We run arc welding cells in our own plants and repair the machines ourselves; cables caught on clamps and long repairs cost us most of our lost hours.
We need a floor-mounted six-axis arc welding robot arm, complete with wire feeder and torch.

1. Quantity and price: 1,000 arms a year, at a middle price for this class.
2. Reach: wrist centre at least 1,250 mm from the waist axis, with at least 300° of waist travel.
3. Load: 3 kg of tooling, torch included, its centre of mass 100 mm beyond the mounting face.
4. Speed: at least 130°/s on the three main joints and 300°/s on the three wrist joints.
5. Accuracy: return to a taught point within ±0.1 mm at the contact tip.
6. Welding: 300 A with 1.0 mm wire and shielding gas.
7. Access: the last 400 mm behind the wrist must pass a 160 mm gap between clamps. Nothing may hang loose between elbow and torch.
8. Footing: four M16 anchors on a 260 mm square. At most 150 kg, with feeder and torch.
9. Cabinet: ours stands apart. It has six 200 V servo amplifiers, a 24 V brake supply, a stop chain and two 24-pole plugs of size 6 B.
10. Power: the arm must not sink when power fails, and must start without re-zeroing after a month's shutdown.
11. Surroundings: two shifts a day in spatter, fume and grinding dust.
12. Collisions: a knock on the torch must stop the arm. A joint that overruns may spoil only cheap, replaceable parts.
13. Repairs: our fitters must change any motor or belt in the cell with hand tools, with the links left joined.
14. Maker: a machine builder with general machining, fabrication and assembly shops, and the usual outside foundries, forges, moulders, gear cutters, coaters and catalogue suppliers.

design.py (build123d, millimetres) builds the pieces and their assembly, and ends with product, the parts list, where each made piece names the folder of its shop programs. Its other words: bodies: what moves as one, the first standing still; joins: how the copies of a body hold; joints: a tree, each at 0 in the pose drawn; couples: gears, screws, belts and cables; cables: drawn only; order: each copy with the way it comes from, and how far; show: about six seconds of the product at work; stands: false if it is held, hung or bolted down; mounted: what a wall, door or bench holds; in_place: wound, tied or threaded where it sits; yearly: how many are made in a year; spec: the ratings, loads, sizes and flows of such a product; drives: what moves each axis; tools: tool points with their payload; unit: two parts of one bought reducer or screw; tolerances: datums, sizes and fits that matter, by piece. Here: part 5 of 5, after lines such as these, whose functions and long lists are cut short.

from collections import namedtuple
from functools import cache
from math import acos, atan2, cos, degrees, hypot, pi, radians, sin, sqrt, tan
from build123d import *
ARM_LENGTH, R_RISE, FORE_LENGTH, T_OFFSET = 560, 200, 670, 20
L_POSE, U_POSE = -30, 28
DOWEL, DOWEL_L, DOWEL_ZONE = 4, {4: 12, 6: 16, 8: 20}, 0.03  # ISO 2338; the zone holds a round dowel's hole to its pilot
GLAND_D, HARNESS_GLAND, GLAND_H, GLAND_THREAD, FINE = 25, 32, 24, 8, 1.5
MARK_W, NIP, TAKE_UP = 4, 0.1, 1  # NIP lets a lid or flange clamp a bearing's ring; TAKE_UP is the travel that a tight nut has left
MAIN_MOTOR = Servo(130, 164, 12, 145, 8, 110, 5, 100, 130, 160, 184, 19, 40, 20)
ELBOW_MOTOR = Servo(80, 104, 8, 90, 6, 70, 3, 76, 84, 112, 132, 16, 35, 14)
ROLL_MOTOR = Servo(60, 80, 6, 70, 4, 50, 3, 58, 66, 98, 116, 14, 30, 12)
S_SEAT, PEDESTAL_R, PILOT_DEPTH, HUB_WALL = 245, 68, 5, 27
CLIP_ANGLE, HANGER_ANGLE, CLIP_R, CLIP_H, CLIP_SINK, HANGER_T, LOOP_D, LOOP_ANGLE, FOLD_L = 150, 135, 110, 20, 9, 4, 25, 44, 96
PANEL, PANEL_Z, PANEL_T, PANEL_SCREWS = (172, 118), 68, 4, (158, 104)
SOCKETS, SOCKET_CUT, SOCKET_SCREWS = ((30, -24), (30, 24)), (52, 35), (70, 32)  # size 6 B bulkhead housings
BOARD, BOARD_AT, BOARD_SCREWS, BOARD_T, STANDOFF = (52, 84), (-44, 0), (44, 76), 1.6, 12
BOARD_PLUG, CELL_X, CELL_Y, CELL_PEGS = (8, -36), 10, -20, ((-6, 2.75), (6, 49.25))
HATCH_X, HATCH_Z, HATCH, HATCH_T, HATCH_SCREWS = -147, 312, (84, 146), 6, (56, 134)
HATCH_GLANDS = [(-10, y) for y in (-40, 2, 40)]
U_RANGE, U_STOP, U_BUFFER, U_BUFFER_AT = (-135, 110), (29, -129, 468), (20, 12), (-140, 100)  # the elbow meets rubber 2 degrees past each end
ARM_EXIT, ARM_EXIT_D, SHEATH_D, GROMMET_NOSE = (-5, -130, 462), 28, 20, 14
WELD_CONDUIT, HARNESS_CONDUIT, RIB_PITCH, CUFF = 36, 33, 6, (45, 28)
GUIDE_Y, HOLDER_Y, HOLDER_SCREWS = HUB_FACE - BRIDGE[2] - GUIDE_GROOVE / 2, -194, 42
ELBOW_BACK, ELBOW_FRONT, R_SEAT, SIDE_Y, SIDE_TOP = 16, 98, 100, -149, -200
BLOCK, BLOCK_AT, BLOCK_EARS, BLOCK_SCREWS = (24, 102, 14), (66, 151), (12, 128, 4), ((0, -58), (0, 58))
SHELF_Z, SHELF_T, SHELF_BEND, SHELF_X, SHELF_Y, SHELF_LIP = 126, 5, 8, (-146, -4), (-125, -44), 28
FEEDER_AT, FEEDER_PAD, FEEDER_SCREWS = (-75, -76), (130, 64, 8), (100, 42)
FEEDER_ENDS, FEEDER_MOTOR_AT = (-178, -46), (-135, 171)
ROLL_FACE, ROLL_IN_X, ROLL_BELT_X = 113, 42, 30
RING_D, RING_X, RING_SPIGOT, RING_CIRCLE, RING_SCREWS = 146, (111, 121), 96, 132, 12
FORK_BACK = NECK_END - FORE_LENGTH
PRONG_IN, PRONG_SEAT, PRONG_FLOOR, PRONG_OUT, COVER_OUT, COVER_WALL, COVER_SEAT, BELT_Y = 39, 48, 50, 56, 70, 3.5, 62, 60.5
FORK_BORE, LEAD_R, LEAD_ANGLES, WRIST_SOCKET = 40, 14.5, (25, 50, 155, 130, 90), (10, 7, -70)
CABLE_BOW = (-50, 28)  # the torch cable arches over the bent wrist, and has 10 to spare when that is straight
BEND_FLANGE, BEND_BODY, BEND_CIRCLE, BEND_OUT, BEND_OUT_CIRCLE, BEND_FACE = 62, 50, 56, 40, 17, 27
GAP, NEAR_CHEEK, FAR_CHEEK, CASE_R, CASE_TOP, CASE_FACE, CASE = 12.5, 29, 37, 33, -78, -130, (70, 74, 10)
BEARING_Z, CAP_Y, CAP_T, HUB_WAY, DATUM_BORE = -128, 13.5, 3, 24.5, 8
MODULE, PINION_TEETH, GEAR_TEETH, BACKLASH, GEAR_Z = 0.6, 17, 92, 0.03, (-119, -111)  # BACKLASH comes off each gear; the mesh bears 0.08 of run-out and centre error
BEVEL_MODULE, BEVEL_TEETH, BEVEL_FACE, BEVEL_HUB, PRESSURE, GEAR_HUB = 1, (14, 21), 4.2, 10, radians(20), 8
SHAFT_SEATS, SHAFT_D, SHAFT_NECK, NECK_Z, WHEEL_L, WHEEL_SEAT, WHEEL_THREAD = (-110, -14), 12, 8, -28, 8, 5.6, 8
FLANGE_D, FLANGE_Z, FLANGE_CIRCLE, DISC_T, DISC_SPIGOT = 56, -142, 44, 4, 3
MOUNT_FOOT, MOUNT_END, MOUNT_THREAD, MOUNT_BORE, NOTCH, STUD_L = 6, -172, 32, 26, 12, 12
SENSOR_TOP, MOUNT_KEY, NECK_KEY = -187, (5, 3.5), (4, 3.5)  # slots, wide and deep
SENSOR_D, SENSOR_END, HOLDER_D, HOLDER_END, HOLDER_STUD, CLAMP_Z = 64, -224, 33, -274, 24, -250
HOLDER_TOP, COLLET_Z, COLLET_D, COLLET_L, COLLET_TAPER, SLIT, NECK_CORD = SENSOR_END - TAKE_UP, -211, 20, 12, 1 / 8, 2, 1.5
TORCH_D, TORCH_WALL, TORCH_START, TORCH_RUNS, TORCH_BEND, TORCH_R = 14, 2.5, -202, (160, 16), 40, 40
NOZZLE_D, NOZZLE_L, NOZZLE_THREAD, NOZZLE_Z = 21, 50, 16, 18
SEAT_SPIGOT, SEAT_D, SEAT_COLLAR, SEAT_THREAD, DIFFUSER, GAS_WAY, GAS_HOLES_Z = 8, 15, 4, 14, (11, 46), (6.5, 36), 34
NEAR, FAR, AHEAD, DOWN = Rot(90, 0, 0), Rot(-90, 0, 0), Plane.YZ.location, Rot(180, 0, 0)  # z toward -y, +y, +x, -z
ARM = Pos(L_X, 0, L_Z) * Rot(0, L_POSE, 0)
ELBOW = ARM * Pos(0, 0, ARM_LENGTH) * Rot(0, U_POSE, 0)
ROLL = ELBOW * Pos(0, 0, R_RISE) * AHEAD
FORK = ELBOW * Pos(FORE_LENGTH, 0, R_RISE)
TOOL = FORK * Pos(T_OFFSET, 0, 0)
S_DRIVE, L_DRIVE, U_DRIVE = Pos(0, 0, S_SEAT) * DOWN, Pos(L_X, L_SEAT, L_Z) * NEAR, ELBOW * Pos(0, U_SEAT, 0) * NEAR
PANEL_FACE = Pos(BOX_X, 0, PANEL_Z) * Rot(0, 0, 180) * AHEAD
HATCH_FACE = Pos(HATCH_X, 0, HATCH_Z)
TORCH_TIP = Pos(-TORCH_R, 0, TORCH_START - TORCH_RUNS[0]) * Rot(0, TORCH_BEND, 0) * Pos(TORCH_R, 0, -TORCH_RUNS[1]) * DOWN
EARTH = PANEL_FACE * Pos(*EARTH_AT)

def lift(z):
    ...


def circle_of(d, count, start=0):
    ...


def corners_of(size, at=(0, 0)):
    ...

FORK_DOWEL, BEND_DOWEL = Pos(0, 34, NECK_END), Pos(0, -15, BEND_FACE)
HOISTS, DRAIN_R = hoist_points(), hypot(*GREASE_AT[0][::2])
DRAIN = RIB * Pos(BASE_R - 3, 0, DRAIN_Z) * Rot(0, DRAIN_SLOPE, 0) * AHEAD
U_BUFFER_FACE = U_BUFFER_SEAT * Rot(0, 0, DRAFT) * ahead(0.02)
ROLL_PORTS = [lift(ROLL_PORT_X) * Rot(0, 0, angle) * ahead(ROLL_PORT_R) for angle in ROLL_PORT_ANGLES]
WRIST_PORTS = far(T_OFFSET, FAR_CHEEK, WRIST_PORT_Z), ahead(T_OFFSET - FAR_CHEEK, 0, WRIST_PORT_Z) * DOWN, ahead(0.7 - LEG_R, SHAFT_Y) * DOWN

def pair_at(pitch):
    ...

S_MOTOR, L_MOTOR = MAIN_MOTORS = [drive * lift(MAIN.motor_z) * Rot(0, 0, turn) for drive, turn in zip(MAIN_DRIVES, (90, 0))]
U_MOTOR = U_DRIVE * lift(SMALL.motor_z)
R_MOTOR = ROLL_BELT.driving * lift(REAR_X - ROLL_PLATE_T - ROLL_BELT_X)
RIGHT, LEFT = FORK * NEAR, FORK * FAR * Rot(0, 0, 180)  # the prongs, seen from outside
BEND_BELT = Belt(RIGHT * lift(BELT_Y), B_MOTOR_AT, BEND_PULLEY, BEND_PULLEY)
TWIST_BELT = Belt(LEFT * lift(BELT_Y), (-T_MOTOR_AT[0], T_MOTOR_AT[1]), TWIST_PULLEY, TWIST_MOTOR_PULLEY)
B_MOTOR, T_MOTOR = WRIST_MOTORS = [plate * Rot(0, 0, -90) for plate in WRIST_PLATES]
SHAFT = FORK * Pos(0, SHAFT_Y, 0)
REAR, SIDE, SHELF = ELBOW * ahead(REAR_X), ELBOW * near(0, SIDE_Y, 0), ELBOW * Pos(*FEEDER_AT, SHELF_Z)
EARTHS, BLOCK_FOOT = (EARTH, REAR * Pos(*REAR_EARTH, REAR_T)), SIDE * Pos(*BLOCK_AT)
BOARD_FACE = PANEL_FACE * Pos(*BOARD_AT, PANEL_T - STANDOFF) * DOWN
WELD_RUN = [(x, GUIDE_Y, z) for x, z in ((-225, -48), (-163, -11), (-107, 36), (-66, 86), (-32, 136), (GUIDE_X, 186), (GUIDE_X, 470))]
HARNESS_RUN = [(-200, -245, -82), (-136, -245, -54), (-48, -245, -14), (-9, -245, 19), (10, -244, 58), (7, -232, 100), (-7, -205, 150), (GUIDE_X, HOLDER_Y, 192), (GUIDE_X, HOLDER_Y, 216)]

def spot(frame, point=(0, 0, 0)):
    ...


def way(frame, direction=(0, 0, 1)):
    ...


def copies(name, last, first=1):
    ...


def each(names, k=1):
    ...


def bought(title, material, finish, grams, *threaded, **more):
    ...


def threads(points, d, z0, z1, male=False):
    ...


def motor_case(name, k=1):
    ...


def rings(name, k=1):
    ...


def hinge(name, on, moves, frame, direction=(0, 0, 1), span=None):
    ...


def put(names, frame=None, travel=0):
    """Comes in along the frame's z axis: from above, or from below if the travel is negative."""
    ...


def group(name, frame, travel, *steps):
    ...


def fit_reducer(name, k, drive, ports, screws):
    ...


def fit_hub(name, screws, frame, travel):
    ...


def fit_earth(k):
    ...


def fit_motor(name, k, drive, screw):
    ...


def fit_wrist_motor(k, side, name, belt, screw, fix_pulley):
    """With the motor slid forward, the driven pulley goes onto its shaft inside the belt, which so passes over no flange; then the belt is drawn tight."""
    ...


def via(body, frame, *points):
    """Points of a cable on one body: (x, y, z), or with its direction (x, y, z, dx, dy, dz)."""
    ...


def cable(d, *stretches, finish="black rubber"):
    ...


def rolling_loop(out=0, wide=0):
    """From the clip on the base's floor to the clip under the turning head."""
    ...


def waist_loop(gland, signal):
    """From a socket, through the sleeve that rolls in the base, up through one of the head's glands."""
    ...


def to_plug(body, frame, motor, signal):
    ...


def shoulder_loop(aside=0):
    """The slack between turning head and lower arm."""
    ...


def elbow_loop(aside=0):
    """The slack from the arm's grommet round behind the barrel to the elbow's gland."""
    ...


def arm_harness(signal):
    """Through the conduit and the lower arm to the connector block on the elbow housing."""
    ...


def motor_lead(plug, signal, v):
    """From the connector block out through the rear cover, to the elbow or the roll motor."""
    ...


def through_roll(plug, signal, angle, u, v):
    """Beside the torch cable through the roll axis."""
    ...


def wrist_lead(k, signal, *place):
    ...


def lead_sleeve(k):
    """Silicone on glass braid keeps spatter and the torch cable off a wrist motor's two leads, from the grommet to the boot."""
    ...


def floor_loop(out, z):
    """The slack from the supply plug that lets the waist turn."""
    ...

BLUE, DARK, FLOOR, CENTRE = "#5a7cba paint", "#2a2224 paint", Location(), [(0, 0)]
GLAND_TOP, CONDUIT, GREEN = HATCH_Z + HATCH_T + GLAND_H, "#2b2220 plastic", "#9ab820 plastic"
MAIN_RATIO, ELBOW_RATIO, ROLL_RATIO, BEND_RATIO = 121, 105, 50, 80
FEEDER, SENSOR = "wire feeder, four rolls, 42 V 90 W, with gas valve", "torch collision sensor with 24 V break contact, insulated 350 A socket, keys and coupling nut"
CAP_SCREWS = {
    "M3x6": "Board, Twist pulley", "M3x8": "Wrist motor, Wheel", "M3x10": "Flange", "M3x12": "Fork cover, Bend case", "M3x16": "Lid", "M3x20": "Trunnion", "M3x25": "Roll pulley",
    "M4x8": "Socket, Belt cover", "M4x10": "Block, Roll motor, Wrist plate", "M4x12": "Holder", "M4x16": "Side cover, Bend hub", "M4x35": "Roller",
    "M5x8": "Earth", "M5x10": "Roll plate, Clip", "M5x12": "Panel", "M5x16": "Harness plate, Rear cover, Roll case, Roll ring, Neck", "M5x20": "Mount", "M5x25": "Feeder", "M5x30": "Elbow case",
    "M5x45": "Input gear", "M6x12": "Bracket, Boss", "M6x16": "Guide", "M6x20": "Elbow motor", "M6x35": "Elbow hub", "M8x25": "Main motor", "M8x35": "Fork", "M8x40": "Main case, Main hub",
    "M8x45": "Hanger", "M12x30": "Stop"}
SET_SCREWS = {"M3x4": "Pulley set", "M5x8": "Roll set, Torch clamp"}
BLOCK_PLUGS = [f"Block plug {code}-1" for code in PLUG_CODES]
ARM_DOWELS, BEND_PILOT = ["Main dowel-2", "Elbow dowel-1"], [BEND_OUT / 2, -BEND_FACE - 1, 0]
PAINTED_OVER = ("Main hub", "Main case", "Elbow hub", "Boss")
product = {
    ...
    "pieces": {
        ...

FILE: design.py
        "Harness gland": bought("cable gland M32 x 1.5 with two-hole insert", "PA6", "black plastic", 32, threads(CENTRE, HARNESS_GLAND, 0, -GLAND_THREAD, male=True)),
        "Loop clip": bought(f"hinged cable clip {LOOP_D} with an M5 insert", "PA6", "black plastic", 9, threads(CENTRE, 5, 0, CLIP_H - LOOP_D / 2)),
        "Connector block": bought("connector block with seven differently coded sockets, 60 poles, 250 V 10 A", "PA6", "white plastic", 70),
        "Welding conduit": bought(f"corrugated conduit {WELD_CONDUIT}, polyamide", "PA6", CONDUIT, 75, flexible=True),
        "Harness conduit": bought(f"corrugated conduit {HARNESS_CONDUIT}, polyamide", "PA6", CONDUIT, 45, flexible=True),
        "Conduit jaws": bought(f"rubber clamping jaws for conduit {WELD_CONDUIT}", "rubber", "black rubber", 25),
        "Conduit holder": bought(f"conduit clip {HARNESS_CONDUIT} with a cuff and two M4 inserts", "PA6", "black plastic", 24, threads(pair_at(HOLDER_SCREWS), 4, 0, -10)),
        "Supply plug": bought("welding central plug 500 A with gas and wire", "brass", "black plastic", 300),
        "Wire feeder": bought(FEEDER, "aluminium", DARK, 3100, threads(corners_of(FEEDER_SCREWS, FEEDER_AT), 5, SHELF_Z + FEEDER_PAD[2], SHELF_Z + FEEDER_PAD[2] + 9)),
        "Sensor nut": bought(SENSOR, "aluminium", "aluminium", 60, threads(CENTRE, MOUNT_THREAD, MOUNT_END - TAKE_UP, SENSOR_TOP - 3)),
        "Shock sensor": bought(SENSOR, "aluminium", "#d08a5c paint", 450, threads(CENTRE, HOLDER_STUD, SENSOR_END, COLLET_Z)),
        "Contact tip": bought("contact tip M6 x 28 for 1.0 wire", "copper", "copper", 9, threads(CENTRE, 6, DIFFUSER[1], DIFFUSER[1] - 6, male=True)),
        **{f"{name} screw": {"bought": f"{standard} {size}"} | ({"finish": BLUE} if name in PAINTED_OVER else {}) for standard, sizes in (("ISO4762", CAP_SCREWS), ("ISO4026", SET_SCREWS))
           for size, names in sizes.items() for name in names.split(", ")},
    },
    "bodies": {
        "base": ["Base-1"],
        "head": [*each("Turning head, Harness plate, Harness gland, Loop hanger, Boss washer, Boss screw"), *copies("Harness plate screw", 4), *copies("Cable gland", 2),
                 *copies("Main case screw", 22), *copies("Main motor screw", 8), *copies("Hanger screw", 2), *each("Loop clip, Clip screw", 2), *copies("Hoist plug", 3),
                 "Grease nipple-3", *copies("Grease plug", 3),
                 *[copy for k in (1, 2) for copy in each("Main motor base, Main O-ring, Main shaft seal, Main reducer case, Main reducer bearings", k) + motor_case("Main", k)]],
        "arm": [*each("Lower arm, Arm grommet, Conduit holder, Welding conduit, Harness conduit"), "Main reducer output-2", "Elbow reducer output-1", *copies("Main hub screw", 24, 13),
                *copies("Elbow hub screw", 12), *copies("Stop buffer", 3), *copies("Stop screw", 3), *copies("Guide screw", 4),
                *copies("Main hub washer", 24, 13), *copies("Elbow hub washer", 12), "Main dowel-2", *each("Elbow dowel, Elbow buffer"),
                *[copy for k in (1, 2) for copy in each("Grease nipple, Blanking plug, Guide bridge, Guide strap, Guide ring, Conduit jaws, Holder screw", k)]],

        "elbow": [*each("Elbow housing, Elbow motor base, Elbow O-ring, Elbow shaft seal, Elbow reducer case, Elbow reducer bearings, Side cover, Rear cover, Connector block"),
                  *each("Roll reducer case, Roll bearing, Roll belt, Roll motor plate, Feeder bracket, Feeder pad, Wire feeder, Belt cover"), "Grease nipple-4", *copies("Grease plug", 6, 4),
                  *each("Earth lug, Earth washer, Earth screw, Harness gland", 2), *copies("Belt cover screw", 4), *BLOCK_PLUGS, *copies("Bush washer", 8, 5),
                  *motor_case("Elbow"), *motor_case("Roll"), *copies("Elbow case screw", 12), *copies("Elbow motor screw", 4), *copies("Side cover screw", 4),
                  *copies("Rear cover screw", 7), *copies("Block screw", 2), *copies("Cable gland", 4, 3), *copies("Roll case screw", 8), *copies("Roll plate screw", 4),
                  *copies("Roll motor screw", 4), *copies("Bracket screw", 3), *copies("Feeder screw", 4), *copies("Insulating bush", 8, 5)],
        "upper arm": [*each("Roll flexspline, Roll ring, Cable tube, Neck, Fork, Right fork cover, Left fork cover, Bend belt, Twist belt, Bend reducer case, Trunnion bearing outer ring"),
                      *copies("Roll ring screw", 8), *copies("Neck screw", 12), *copies("Fork screw", 4), *copies("Fork cover screw", 16), *copies("Wrist motor plate", 2), "Lead grommet-1", *copies("Wrist plug", 2),
                      *copies("Wrist plate screw", 4), *copies("Wrist motor screw", 8), *motor_case("Wrist", 1), *motor_case("Wrist", 2), *copies("Bend case screw", 8),
                      *copies("Plug boot", 2), *copies("Dowel", 3), *copies("Grease plug", 8, 7)],
        "wrist": [*each("Wrist body, Bend flexspline, Large sealing cap, Wrist drain plug, Trunnion, Trunnion bearing inner ring, Spindle seal, Spindle bearing outer ring"),
                  *each("Bearing lid, Flange seal, Cable roller, Roller screw"), *copies("Bend hub screw", 6), *copies("Trunnion screw", 4), *each("Shaft bearing outer ring, Pinion bearing outer ring"), *copies("Lid screw", 4),
                  *copies("Bevel bearing outer ring", 2), "Wave washer-1", "Dowel-4", *copies("Grease plug", 11, 9)],
        "torch": [*each("Spindle, Cable bush, Spindle bearing inner ring, Tool flange, Insulating disc, Sensor mount, Sensor nut, Shock sensor, Neck holder, Torch clamp screw, Torch neck"),
                  *each("Holder cap, Neck sleeve, Neck jacket, Nozzle seat, Nozzle insulator, Contact tip, Gas nozzle"), *copies("Flange screw", 4), *copies("Insulating bush", 4), *copies("Mount screw", 4),
                  *copies("Bush washer", 4), "Dowel-5", *each("Insulating dowel, Neck O-ring, Neck collet")],
        "waist rotor": each("Main rotor, Main input gear, Input gear screw", 1),
        "shoulder rotor": each("Main rotor, Main input gear, Input gear screw", 2),
        "elbow rotor": [*each("Elbow rotor, Elbow input gear"), "Input gear screw-3"],
        "roll input": [*each("Roll wave generator, Roll pulley"), *copies("Roll pulley screw", 6)],
        "roll rotor": each("Roll rotor, Roll motor pulley, Roll set screw"),
        "bend input": [*each("Bend wave generator, Bend pulley"), "Pulley set screw-2"],
        "bend rotor": each("Wrist rotor, Bend motor pulley, Pulley set screw"),
        "twist shaft": [*each("Twist shaft, Twist pinion, Bevel wheel, Wheel washer, Wheel screw"), "Gear shim-2", *each("Shaft bearing inner ring, Pinion bearing inner ring")],
        "bevel shaft": [*each("Bevel shaft, Bevel pinion, Bearing spacer, Gear shim, Twist pulley"), *copies("Twist pulley screw", 4), *copies("Bevel bearing inner ring", 2)],
        "twist rotor": ["Wrist rotor-2", "Twist motor pulley-1", "Pulley set screw-3"],
    },
    "joins": [
        *[[standoff, "Connector plate-1", "press"] for standoff in copies("Standoff", 4)],
        *[[*each(pair, k), "press"] for pair in ("Main shaft seal, Main motor base", "Conduit jaws, Guide ring") for k in (1, 2)],
        ["Main dowel-1", "Base-1", "press"], *[[dowel, "Lower arm-1", "press"] for dowel in ARM_DOWELS],
        *[[copy, "Lower arm-1", "snap"] for copy in (*copies("Blanking plug", 2), "Arm grommet-1")],
        *[[*each("Wrist plug, Wrist brake", k), "press"] for k in (1, 2)],  # the plugs latch in their sockets
        *[[plug, "Connector block-1", "press"] for plug in BLOCK_PLUGS],
        *[[boot, "Fork-1", "press"] for boot in copies("Plug boot", 2)],
        *[[dowel, part, "press"] for dowel, part in zip(copies("Dowel", 5), each("Roll ring, Roll ring, Fork, Wrist body, Spindle"))],
        ["Neck sleeve-1", "Torch neck-1", "press"],  # shrunk on
        *[[*each(pair), "press"] for pair in (
            "Elbow shaft seal, Elbow motor base", "Cable tube, Roll ring", "Large sealing cap, Wrist body", "Flange seal, Bearing lid", "Bevel pinion, Bevel shaft", "Spindle seal, Wrist body",
            "Trunnion bearing inner ring, Trunnion", "Trunnion bearing outer ring, Fork", "Spindle bearing inner ring, Spindle", "Spindle bearing outer ring, Wrist body",
            "Twist pinion, Twist shaft", "Lead grommet, Fork", "Cable bush, Spindle", "Stop pin, Base", "Stop sleeve, Stop pin", "Insulating dowel, Sensor mount")],
        # The bearings' rings are push fits between shoulders
        *[[copy, f"{part}-1", "press"] for name, part in (("Bevel bearing inner", "Bevel shaft"), ("Bevel bearing outer", "Trunnion")) for copy in copies(f"{name} ring", 2)],
        *[[*each(pair), "press"] for pair in ("Shaft bearing inner ring, Twist shaft", "Shaft bearing outer ring, Wrist body", "Pinion bearing inner ring, Twist pinion")],
        *[[jaws, "Welding conduit-1", "clamp"] for jaws in copies("Conduit jaws", 2)],
        ["Conduit holder-1", "Harness conduit-1", "clamp"],
        ["Nozzle seat-1", "Torch neck-1", "solder"],
    ],
    "joints": [
        hinge("waist", "base", "head", lift(S_SEAT - 30), span=(-170, 170)),
        hinge("shoulder", "head", "arm", L_DRIVE * lift(30), (0, 0, -1), (-90 - L_POSE, 112 - L_POSE)),
        hinge("elbow", "arm", "elbow", U_DRIVE * lift(25), (0, 0, -1), [end - U_POSE for end in U_RANGE]),
        hinge("roll", "elbow", "upper arm", ROLL * lift(R_SEAT), span=(-150, 150)),
        hinge("bend", "upper arm", "wrist", LEFT, span=(-180, 45)),
        hinge("twist", "wrist", "torch", TOOL * lift(BEARING_Z), span=(-200, 200)),
        hinge("waist rotor", "head", "waist rotor", S_MOTOR),
        hinge("shoulder rotor", "head", "shoulder rotor", L_MOTOR),
        hinge("elbow rotor", "elbow", "elbow rotor", U_MOTOR),
        hinge("roll input", "elbow", "roll input", ROLL * lift(ROLL_IN_X)),
        hinge("roll rotor", "elbow", "roll rotor", R_MOTOR),
        hinge("bend input", "upper arm", "bend input", RIGHT * lift(PRONG_SEAT)),
        hinge("bend rotor", "upper arm", "bend rotor", B_MOTOR),
        hinge("twist shaft", "wrist", "twist shaft", SHAFT * lift(SHAFT_SEATS[0])),
        hinge("bevel shaft", "wrist", "bevel shaft", LEFT * lift(PRONG_SEAT)),
        hinge("twist rotor", "upper arm", "twist rotor", T_MOTOR),
    ],
    "couples": [
        {"follows": "waist rotor", "drive": "waist", "ratio": MAIN_RATIO, "between": each("Main input gear, Main reducer output", 1), "unit": True},
        {"follows": "shoulder rotor", "drive": "shoulder", "ratio": -MAIN_RATIO, "between": each("Main input gear, Main reducer output", 2), "unit": True},
        {"follows": "elbow rotor", "drive": "elbow", "ratio": ELBOW_RATIO, "between": each("Elbow input gear, Elbow reducer output"), "unit": True},
        {"follows": "roll input", "drive": "roll", "ratio": -ROLL_RATIO, "between": each("Roll wave generator, Roll flexspline"), "unit": True},
        {"follows": "roll rotor", "drive": "roll input", "between": each("Roll motor pulley, Roll pulley"), "belt": "Roll belt-1"},
        {"follows": "bend input", "drive": "bend", "ratio": BEND_RATIO, "between": each("Bend wave generator, Bend flexspline"), "unit": True},
        {"follows": "bend rotor", "drive": "bend input", "between": each("Bend motor pulley, Bend pulley"), "belt": "Bend belt-1"},
        {"follows": "twist shaft", "drive": "twist", "ratio": -GEAR_TEETH / PINION_TEETH, "between": each("Twist pinion, Spindle")},
        {"follows": "bevel shaft", "drive": "twist shaft", "ratio": BEVEL_TEETH[1] / BEVEL_TEETH[0], "between": each("Bevel pinion, Bevel wheel")},
        # Bending the wrist also turns this pulley, which the controller cancels; only the twist is coupled here
        {"follows": "twist rotor", "drive": "bevel shaft", "between": each("Twist motor pulley, Twist pulley"), "belt": "Twist belt-1"},
    ],
    # Ratings are the lesser of the gearing's own and of motor x ratio x efficiency (cycloidal 0.8, strain wave 0.65).
    # At the twist's peak its bevel teeth bear 240 MPa at the root and 1180 on the flank, its spur teeth 540 and 1420, with a face load factor of 1.8; at the rated torque the spur flanks bear 1000.
    "drives": [
        {"joint": "waist", "by": each("Main stator, Main rotor", 1), "rated": 500, "peak": 1250, "speed": 150, "brake": True},
        {"joint": "shoulder", "by": each("Main stator, Main rotor", 2), "rated": 500, "peak": 1250, "speed": 160, "brake": True},
        {"joint": "elbow", "by": each("Elbow stator, Elbow rotor"), "rated": 240, "peak": 600, "speed": 170, "brake": True},
        {"joint": "roll", "by": each("Roll stator, Roll rotor"), "rated": 33, "peak": 95, "speed": 340, "brake": True},
        {"joint": "bend", "by": each("Wrist stator, Wrist rotor", 1), "rated": 15, "peak": 29, "speed": 340, "brake": True},
        {"joint": "twist", "by": each("Wrist stator, Wrist rotor", 2), "rated": 6, "peak": 12, "speed": 520, "brake": True, "with": "bend"},
    ],
    "tools": [{"on": "Tool flange-1", "at": spot(TOOL, (0, 0, FLANGE_Z)), "payload_kg": 3}],
    # The cabinet holds six servo amplifiers with their overload trips, the brake and feeder outputs and the stop chain. Its stop buttons, and the shock sensor, drop the amplifiers' contactor and the brakes.
    # Socket-1: earth, and the motors' 200 V phases (waist and shoulder 7 A, 17 A peak, on two poles each; elbow 4 A, 10 A; roll 2 A, 6 A; bend and twist 1 A, 3 A).
    # Socket-2: brakes 24 V, 2 A; encoders 5 V, 1 A, with their data; shock sensor 24 V, 10 mA. The battery board keeps the encoders on 3.6 V, 0.2 mA, through diodes and 100 ohms.
    # Each motor has one lead for its phases and earth, and one for brake and encoder; those beyond the lower arm go by the connector block.
    # Supply plug: wire, welding current 350 A, and 42 V, 3 A for feeder and gas valve in the conduit; gas in the thin hose. The work's own lead returns the current.
    "cables": [
        *[cable(9 - 3 * k, waist_loop(2, k), via("head", FLOOR, (-130, 90, 420 + 20 * k), (-45, 150, 420 + 22 * k)), to_plug("head", S_MOTOR, MAIN_MOTOR, k)) for k in (0, 1)],
        *[cable(9 - 3 * k, waist_loop(1, k), via("head", FLOOR, (-125, 25 + 15 * k, 450), (-45, 42 + 25 * k, 480)), to_plug("head", L_MOTOR, MAIN_MOTOR, k)) for k in (0, 1)],
        *[cable(10 - 2 * k, arm_harness(k)) for k in (0, 1)],
        cable(LOOP_D, rolling_loop(), finish=CONDUIT),
        cable(SHEATH_D, elbow_loop(), finish=CONDUIT),
        cable(HARNESS_CONDUIT - 3, via("head", HATCH_FACE * Pos(*HATCH_GLANDS[0]), (0, 0, GLAND_TOP - HATCH_Z, 0, 0, 1)), shoulder_loop(),
              via("arm", ARM, (*HARNESS_RUN[0], 64, 0, 28)), finish=CONDUIT),
        *[cable(7 - 2 * k, motor_lead(6, k, -4), via("elbow", ELBOW, (-95, 10 + 20 * k, 85), (-122, 12 + 22 * k, 35)), to_plug("elbow", U_MOTOR, ELBOW_MOTOR, k)) for k in (0, 1)],
        *[cable(5, motor_lead(5, k, 4), via("elbow", ELBOW, (-50 - 16 * k, 4 + 4 * k, 118), (-72 - 24 * k, 4 + 4 * k, 160)), to_plug("elbow", R_MOTOR, ROLL_MOTOR, k)) for k in (0, 1)],
        *[wrist_lead(k // 2, k % 2, LEAD_ANGLES[k], *place) for k, place in enumerate(((-5, -3), (-5, 3), (3, -5), (5, 1)))],
        *[lead_sleeve(k) for k in (0, 1)],
        cable(3, through_roll(2, 0, LEAD_ANGLES[4], 1, 6), via("upper arm", FORK, (CABLE_BOW[0], 0, CABLE_BOW[1] + 11, 1, 0, 0)), via("wrist", TOOL, (10, 3, CASE_TOP, 0, 0, -1)),
              via("torch", TOOL, (10, 3, SENSOR_TOP - 10, 0, 0, -1))),
        cable(18, via("elbow", ROLL, (0, 0, FEEDER_ENDS[1], 0, 0, 1)), via("upper arm", FORK, (FORK_BACK + 22, 0, 0, 1, 0, 0), (CABLE_BOW[0], 0, CABLE_BOW[1], 1, 0, 0)),
              via("wrist", TOOL, (0, 0, CASE_TOP, 0, 0, -1)), via("torch", TOOL, (0, 0, SENSOR_TOP - 10, 0, 0, -1)), finish="dark grey plastic"),
        cable(4, via("torch", TOOL, (0, 0, SENSOR_TOP - 10, 0, 0, -1), (0, 0, TORCH_START - TORCH_RUNS[0], 0, 0, -1)),  # the torch cable's wire liner, up to the contact tip
              via("torch", TOOL * TORCH_TIP, (0, 0, -TORCH_RUNS[1], 0, 0, 1), (0, 0, DIFFUSER[1] - 6, 0, 0, 1)), finish="steel"),
        cable(3, via("base", PANEL_FACE * Pos(*SOCKETS[0]), (0, 11, PANEL_T - 18, 0, 0, -1)),  # earth wire
              via("base", EARTH, (-38, -10, -40), (-58, -2, -40), (-50, 0, -8), (-20, 0, 2.6, 1, 0, 0)), finish=GREEN),
        cable(3, via("elbow", BLOCK_FOOT, (0, 0, -BLOCK[2], 0, 0, -1)), via("elbow", EARTHS[1], (-34, -3, 22), (-20, 0, 2.6, 1, 0, 0)), finish=GREEN),
        cable(3, via("base", BOARD_FACE, (*BOARD_PLUG, BOARD_T + 6, 0, 0, 1)), via("base", PANEL_FACE * Pos(*SOCKETS[1]), (-35, 10, -42), (-18, 10, PANEL_T - 18, 0, 0, 1)), finish="red plastic"),
        cable(WELD_CONDUIT - 2, floor_loop(0, 18), via("head", FLOOR, (-160, -300, 110)), via("arm", ARM, (*WELD_RUN[0], 62, 0, 37)), finish=CONDUIT),
        cable(22, via("arm", ARM, (*WELD_RUN[0], 62, 0, 37), *WELD_RUN[1:-2], *[(*point, 0, 0, 1) for point in WELD_RUN[-2:]])),
        cable(WELD_CONDUIT - 2, via("arm", ARM, (*WELD_RUN[-1], 0, 0, 1)),
              via("elbow", ELBOW, (-45, -255, 70), (-95, -185, 235), (-165, -95, 322), (-250, -35, 322), (-283, -5, 250), (FEEDER_ENDS[0], 0, R_RISE, 1, 0, 0)), finish=CONDUIT),
        cable(10, floor_loop(24, 6), via("head", FLOOR, (-200, -255, 130), (-90, -215, 360), (-55, -225, 520), (-113, -270, 585)),
              via("head", Pos(0, -290, 0), (-178, 0, 570), (-212, 0, 486), (-110, 0, 392), (10, 0, 415), (38, 0, 490)), via("arm", Pos(0, -285, 0), (-21, 0, 607), (-92, 0, 745)), via("arm", ARM, (-54, -262, 425)),
              via("elbow", ELBOW, (-42, -225, 10), (-48, -185, 130), (-50, -117, 162, 0, 1, 0))),
    ],
    # Screws, set screws and the cable tube go in with locking compound; liquid gasket closes the reducers' output faces, the trunnion, the bearing lid and the tool flange's pilot
    # The hub screws are class 12.9: M8 drawn to 25 kN, M6 to 14 kN, M4 to 5 kN. The coupling nut takes 30 N m, the neck holder 15.
    # The dowels are pressed into the links over an anvil, and slip into the reducers; a keyed punch sets the diamond pins' lands square to the radius.
    "order": [
        put("Base"), put("Main dowel-1", FLOOR, 30),
        *group("waist stop", FLOOR, 90, put("Stop pin"), put("Stop sleeve", FLOOR, -80)), put("Drain plug", DRAIN, 60), put("Loop clip", FLOOR, 190), put("Clip screw", FLOOR, -30), *fit_earth(1),
        put("Loop tray", FLOOR, 40), put(copies("Tray screw", 2), FLOOR, 40),
        *group("connector panel", PANEL_FACE, 40, put("Connector plate"), put(copies("Standoff", 4), PANEL_FACE, 15), put("Battery board", PANEL_FACE, -15),
               put(copies("Board screw", 4), PANEL_FACE, -15), put(copies("Socket", 2), PANEL_FACE, 30), put(copies("Socket screw", 8), PANEL_FACE, 40)),
        put(copies("Panel screw", 4), PANEL_FACE, 50),
        *group("turning head", FLOOR, 60, put("Turning head"), *fit_reducer("Main", 1, S_DRIVE, ["Grease nipple-3", "Grease plug-1"], (10, 1)),
               *group("hanger", FLOOR, -110, put("Loop hanger"), put("Loop clip-2", FLOOR, -20), put("Clip screw-2", FLOOR, 20)), put(copies("Hanger screw", 2), FLOOR, -140)),
        *fit_hub("Main", (12, 1), FLOOR, -210), *[put(plug, face, 30) for plug, face in zip(copies("Hoist plug", 3), HOISTS)], *fit_motor("Main", 1, S_DRIVE, 1),
        put("Harness plate", FLOOR, 60), put(copies("Harness plate screw", 4), FLOOR, 60), put("Harness gland", FLOOR, 60), put(copies("Cable gland", 2), FLOOR, 60),
        put("Boss washer", L_DRIVE, 30), put("Boss screw", L_DRIVE, 40),
        *fit_reducer("Main", 2, L_DRIVE, copies("Grease plug", 3, 2), (22, 11)), *fit_motor("Main", 2, L_DRIVE, 2),
        *group("lower arm", L_DRIVE, 80, put("Lower arm"), put(ARM_DOWELS, L_DRIVE, -60),
               put(copies("Stop buffer", 3), L_DRIVE, -40), put(copies("Stop screw", 3), L_DRIVE, -50), put("Elbow buffer", ARM * U_BUFFER_FACE, 40),
               put(copies("Blanking plug", 2), L_DRIVE, -20), put("Arm grommet", L_DRIVE, -40), put(copies("Grease nipple", 2), L_DRIVE, 40)),
        *fit_hub("Main", (24, 13), L_DRIVE, 60),
        *group("elbow", U_DRIVE, -90, put("Elbow housing"), *fit_reducer("Elbow", 1, U_DRIVE, copies("Grease plug", 5, 4), (12, 1)), *fit_motor("Elbow", 1, U_DRIVE, 3),
               *group("roll reducer", ROLL, 90, put("Roll reducer case, Roll bearing, Roll flexspline, Roll wave generator"), put("Roll pulley", ROLL, -20),
                      put(copies("Roll pulley screw", 6), ROLL, -30)),
               put(copies("Roll case screw", 8), ROLL, 30), put("Grease nipple-4", ROLL * ROLL_PORTS[0], 30), put("Grease plug-6", ROLL * ROLL_PORTS[1], 30),
               *group("rear cover", ROLL, -100, put("Rear cover"), *fit_earth(2), put("Harness gland-2", ROLL, -20), put(copies("Cable gland", 4, 3), ROLL, -40)),
               put(copies("Rear cover screw", 7), ROLL, -100),
               *group("roll motor", ROLL, -100, put([*motor_case("Roll"), "Roll rotor-1"]), put("Roll motor plate", ROLL, 40), put(copies("Roll motor screw", 4), ROLL, -130),
                      put("Roll motor pulley", ROLL, 30), put("Roll set screw", R_MOTOR * AHEAD, 40)),
               # Through the rear cover's window the belt is laid over the small pulley and slid onto the large one
               {"put": ["Roll belt-1"], "in_place": "wound"}, put(copies("Roll plate screw", 4), ROLL, -140),
               {"put": ["Belt cover-1"], "path": [[-40 * v for v in way(ROLL)], [160 * v for v in way(ELBOW)]]}, put(copies("Belt cover screw", 4), ROLL, -140)),
        *fit_hub("Elbow", (12, 1), U_DRIVE, 80),
        *group("roll ring", ROLL, 120, put("Roll ring"), put("Dowel-1", ROLL, -20), put("Cable tube", ROLL, -20), put("Dowel-2", ROLL, 20)), put(copies("Roll ring screw", 8), ROLL, 30),
        # The neck goes on without the fork, so that a straight hexagon blade 250 long reaches each of its screws
        put("Neck", ROLL, 20), *[{"put": [screw], "path": [[18 * v for v in way(ROLL)], [30 * v for v in way(ROLL, (*point, 0))]]}
                                 for screw, point in zip(copies("Neck screw", RING_SCREWS), circle_of(RING_CIRCLE, RING_SCREWS, 15))],
        *group("fork", ROLL, 20, put("Fork"), put("Lead grommet", ROLL, -30), put("Dowel-3", ROLL, -20)), put(copies("Fork screw", 4), ROLL, 400),
        *group("wrist body", FORK, -80, put("Wrist body"), put("Dowel-4", RIGHT, 20)),
        *group("bend reducer", RIGHT, 40, put("Bend reducer case, Bend flexspline, Bend wave generator"), put(copies("Grease plug", 8, 7), RIGHT, 20)),
        put(copies("Bend case screw", 8), RIGHT, 30), put(copies("Bend hub screw", 6), LEFT, 100), put("Large sealing cap", LEFT, 50),
        put(rings("Shaft bearing"), FORK, 70), put("Wave washer", FORK, -40),
        *group("twist shaft", FORK, -135, put("Twist pinion"), put(rings("Pinion bearing"), FORK, 25), put("Twist shaft", FORK, 20)),
        put("Gear shim-2", FORK, 60), {"put": ["Bevel wheel-1"], "path": [[8 * v for v in way(FORK)], [50 * v for v in way(LEFT)]]},
        put("Wheel washer", FORK, 50), put("Wheel screw", FORK, 60), put("Wrist drain plug", FORK, 30),
        # The trunnion takes its bearing on the bench; a stepped sleeve on outer ring and collar then presses both into the prong, which a forked anvil backs
        *group("trunnion", LEFT, 35, put("Trunnion"), put(rings("Trunnion bearing"), LEFT, -25),
               put(rings("Bevel bearing", 1), LEFT, -20), put("Bearing spacer", LEFT, 15), put(rings("Bevel bearing", 2), LEFT, 10),
               put("Bevel shaft", LEFT, 30), put("Gear shim", LEFT, -15), put("Bevel pinion", LEFT, -15)),
        put(copies("Trunnion screw", 4), LEFT, 40),
        put("Spindle seal", FORK, -40), *group("spindle", FORK, -60, put("Spindle"), put("Cable bush", FORK, 70), put(rings("Spindle bearing"), FORK, -25), put("Dowel-5", FORK, -20)),
        *group("bearing lid", FORK, -20, put("Bearing lid"), put("Flange seal", FORK, -10)), put(copies("Lid screw", 4), FORK, -20),
        put("Tool flange", FORK, -20), put(copies("Flange screw", 4), FORK, -20),
        *[put(plug, FORK * port, 30) for plug, port in zip(copies("Grease plug", 11, 9), WRIST_PORTS)], put("Cable roller", ROLL, 30), put("Roller screw", RIGHT, 80),
        *fit_wrist_motor(1, RIGHT, "Bend", BEND_BELT, "Pulley set screw-1", put("Pulley set screw-2", BEND_BELT.driven * AHEAD, 35)),
        *fit_wrist_motor(2, LEFT, "Twist", TWIST_BELT, "Pulley set screw-3", put(copies("Twist pulley screw", 4), LEFT, 20)),
        put("Right fork cover", RIGHT, 20), put(copies("Fork cover screw", 8), RIGHT, 25), put("Left fork cover", LEFT, 20), put(copies("Fork cover screw", 16, 9), LEFT, 25),
        *group("connector block", SIDE, 50, put("Connector block"), put(BLOCK_PLUGS[:2], SIDE, -30)), put(copies("Block screw", 2), SIDE, 30),
        put(BLOCK_PLUGS[2:], SIDE, 30), put("Side cover", SIDE, 30), put(copies("Side cover screw", 4), SIDE, 70),
        *group("sensor mount", TOOL, -20, put("Sensor mount"), put("Insulating dowel", TOOL, 20), put("Insulating disc", TOOL, 20)),
        put(copies("Insulating bush", 4), TOOL, -50), put(copies("Bush washer", 4), TOOL, -40), put(copies("Mount screw", 4), TOOL, -55),
        put("Sensor nut, Shock sensor", TOOL, -20), put("Neck O-ring", TOOL, -20),
        *group("neck holder", TOOL, -20, put("Neck holder"), put("Neck collet", TOOL, 20)), put("Holder cap", TOOL, -45),
        *group("torch neck", TOOL, -75, put("Torch neck"), put("Nozzle seat", TOOL * TORCH_TIP, 20), {"put": ["Neck sleeve-1"], "in_place": "threaded"},
               put("Neck jacket", TOOL, 210),  # slid on while both tubes are straight; they are then bent as one
               *[put(name, TOOL * TORCH_TIP, 60) for name in ("Nozzle insulator", "Contact tip", "Gas nozzle")]),
        put("Torch clamp screw", LEFT, 30),
        *group("feeder", ROLL, -160, put("Feeder bracket"), put("Feeder pad", ELBOW, 20), put("Wire feeder", ELBOW, 20),
               put(copies("Insulating bush", 8, 5), ELBOW, -50), put(copies("Bush washer", 8, 5), ELBOW, -45), put(copies("Feeder screw", 4), ELBOW, -60)),
        put(copies("Bracket screw", 3), ROLL, -200),
        *group("lower guide", L_DRIVE, 60, put("Guide bridge"), put("Conduit holder", L_DRIVE, -20), put(copies("Holder screw", 2), L_DRIVE, 20)),
        put("Guide bridge-2", L_DRIVE, 20), put(copies("Guide ring", 2), L_DRIVE, 20), put(copies("Conduit jaws", 2), ARM, 35),
        put(copies("Guide strap", 2), L_DRIVE, 70), put(copies("Guide screw", 4), L_DRIVE, 85),
        # The jaws are split, and close round the conduit once it is threaded
        {"put": ["Harness conduit-1"], "in_place": "threaded"}, {"put": ["Welding conduit-1"], "in_place": "threaded"}, put("Supply plug", FLOOR, 60),
    ],
    # The wrist body's pilot and dowel hole for the bend reducer are cut in one clamping, and held to each other
    "tolerances": {"Wrist body": {"datums": [[0, -BEND_FACE, BEND_OUT_CIRCLE], BEND_PILOT],
                                  "features": [{"at": at, "size": "H7", "position": DOWEL_ZONE} for at in (BEND_PILOT, spot(NEAR * BEND_DOWEL, (0, 0, -DOWEL)))]}},
    "show": [
        {"move": {"waist": -30, "shoulder": 50, "elbow": -30, "roll": 30, "bend": -25, "twist": -100}, "seconds": 1.5},
        {"move": {"waist": 30, "roll": -30, "twist": 110}, "seconds": 3, "steady": True},
        {"move": {"waist": 0, "shoulder": 0, "elbow": 0, "roll": 0, "bend": 0, "twist": 0}, "seconds": 1.5},
    ],
    "stands": False,
    "mounted": ["Base-1"],
    "spec": {
        "grams": 136000,
        "flows": [{"of": "argon", "bar": 0.5, "in": spot(TOOL, (0, 0, SENSOR_END + 20)), "out": spot(TOOL * TORCH_TIP, (5.5, 0, NOZZLE_L)), "bore": 3}],
    },
}
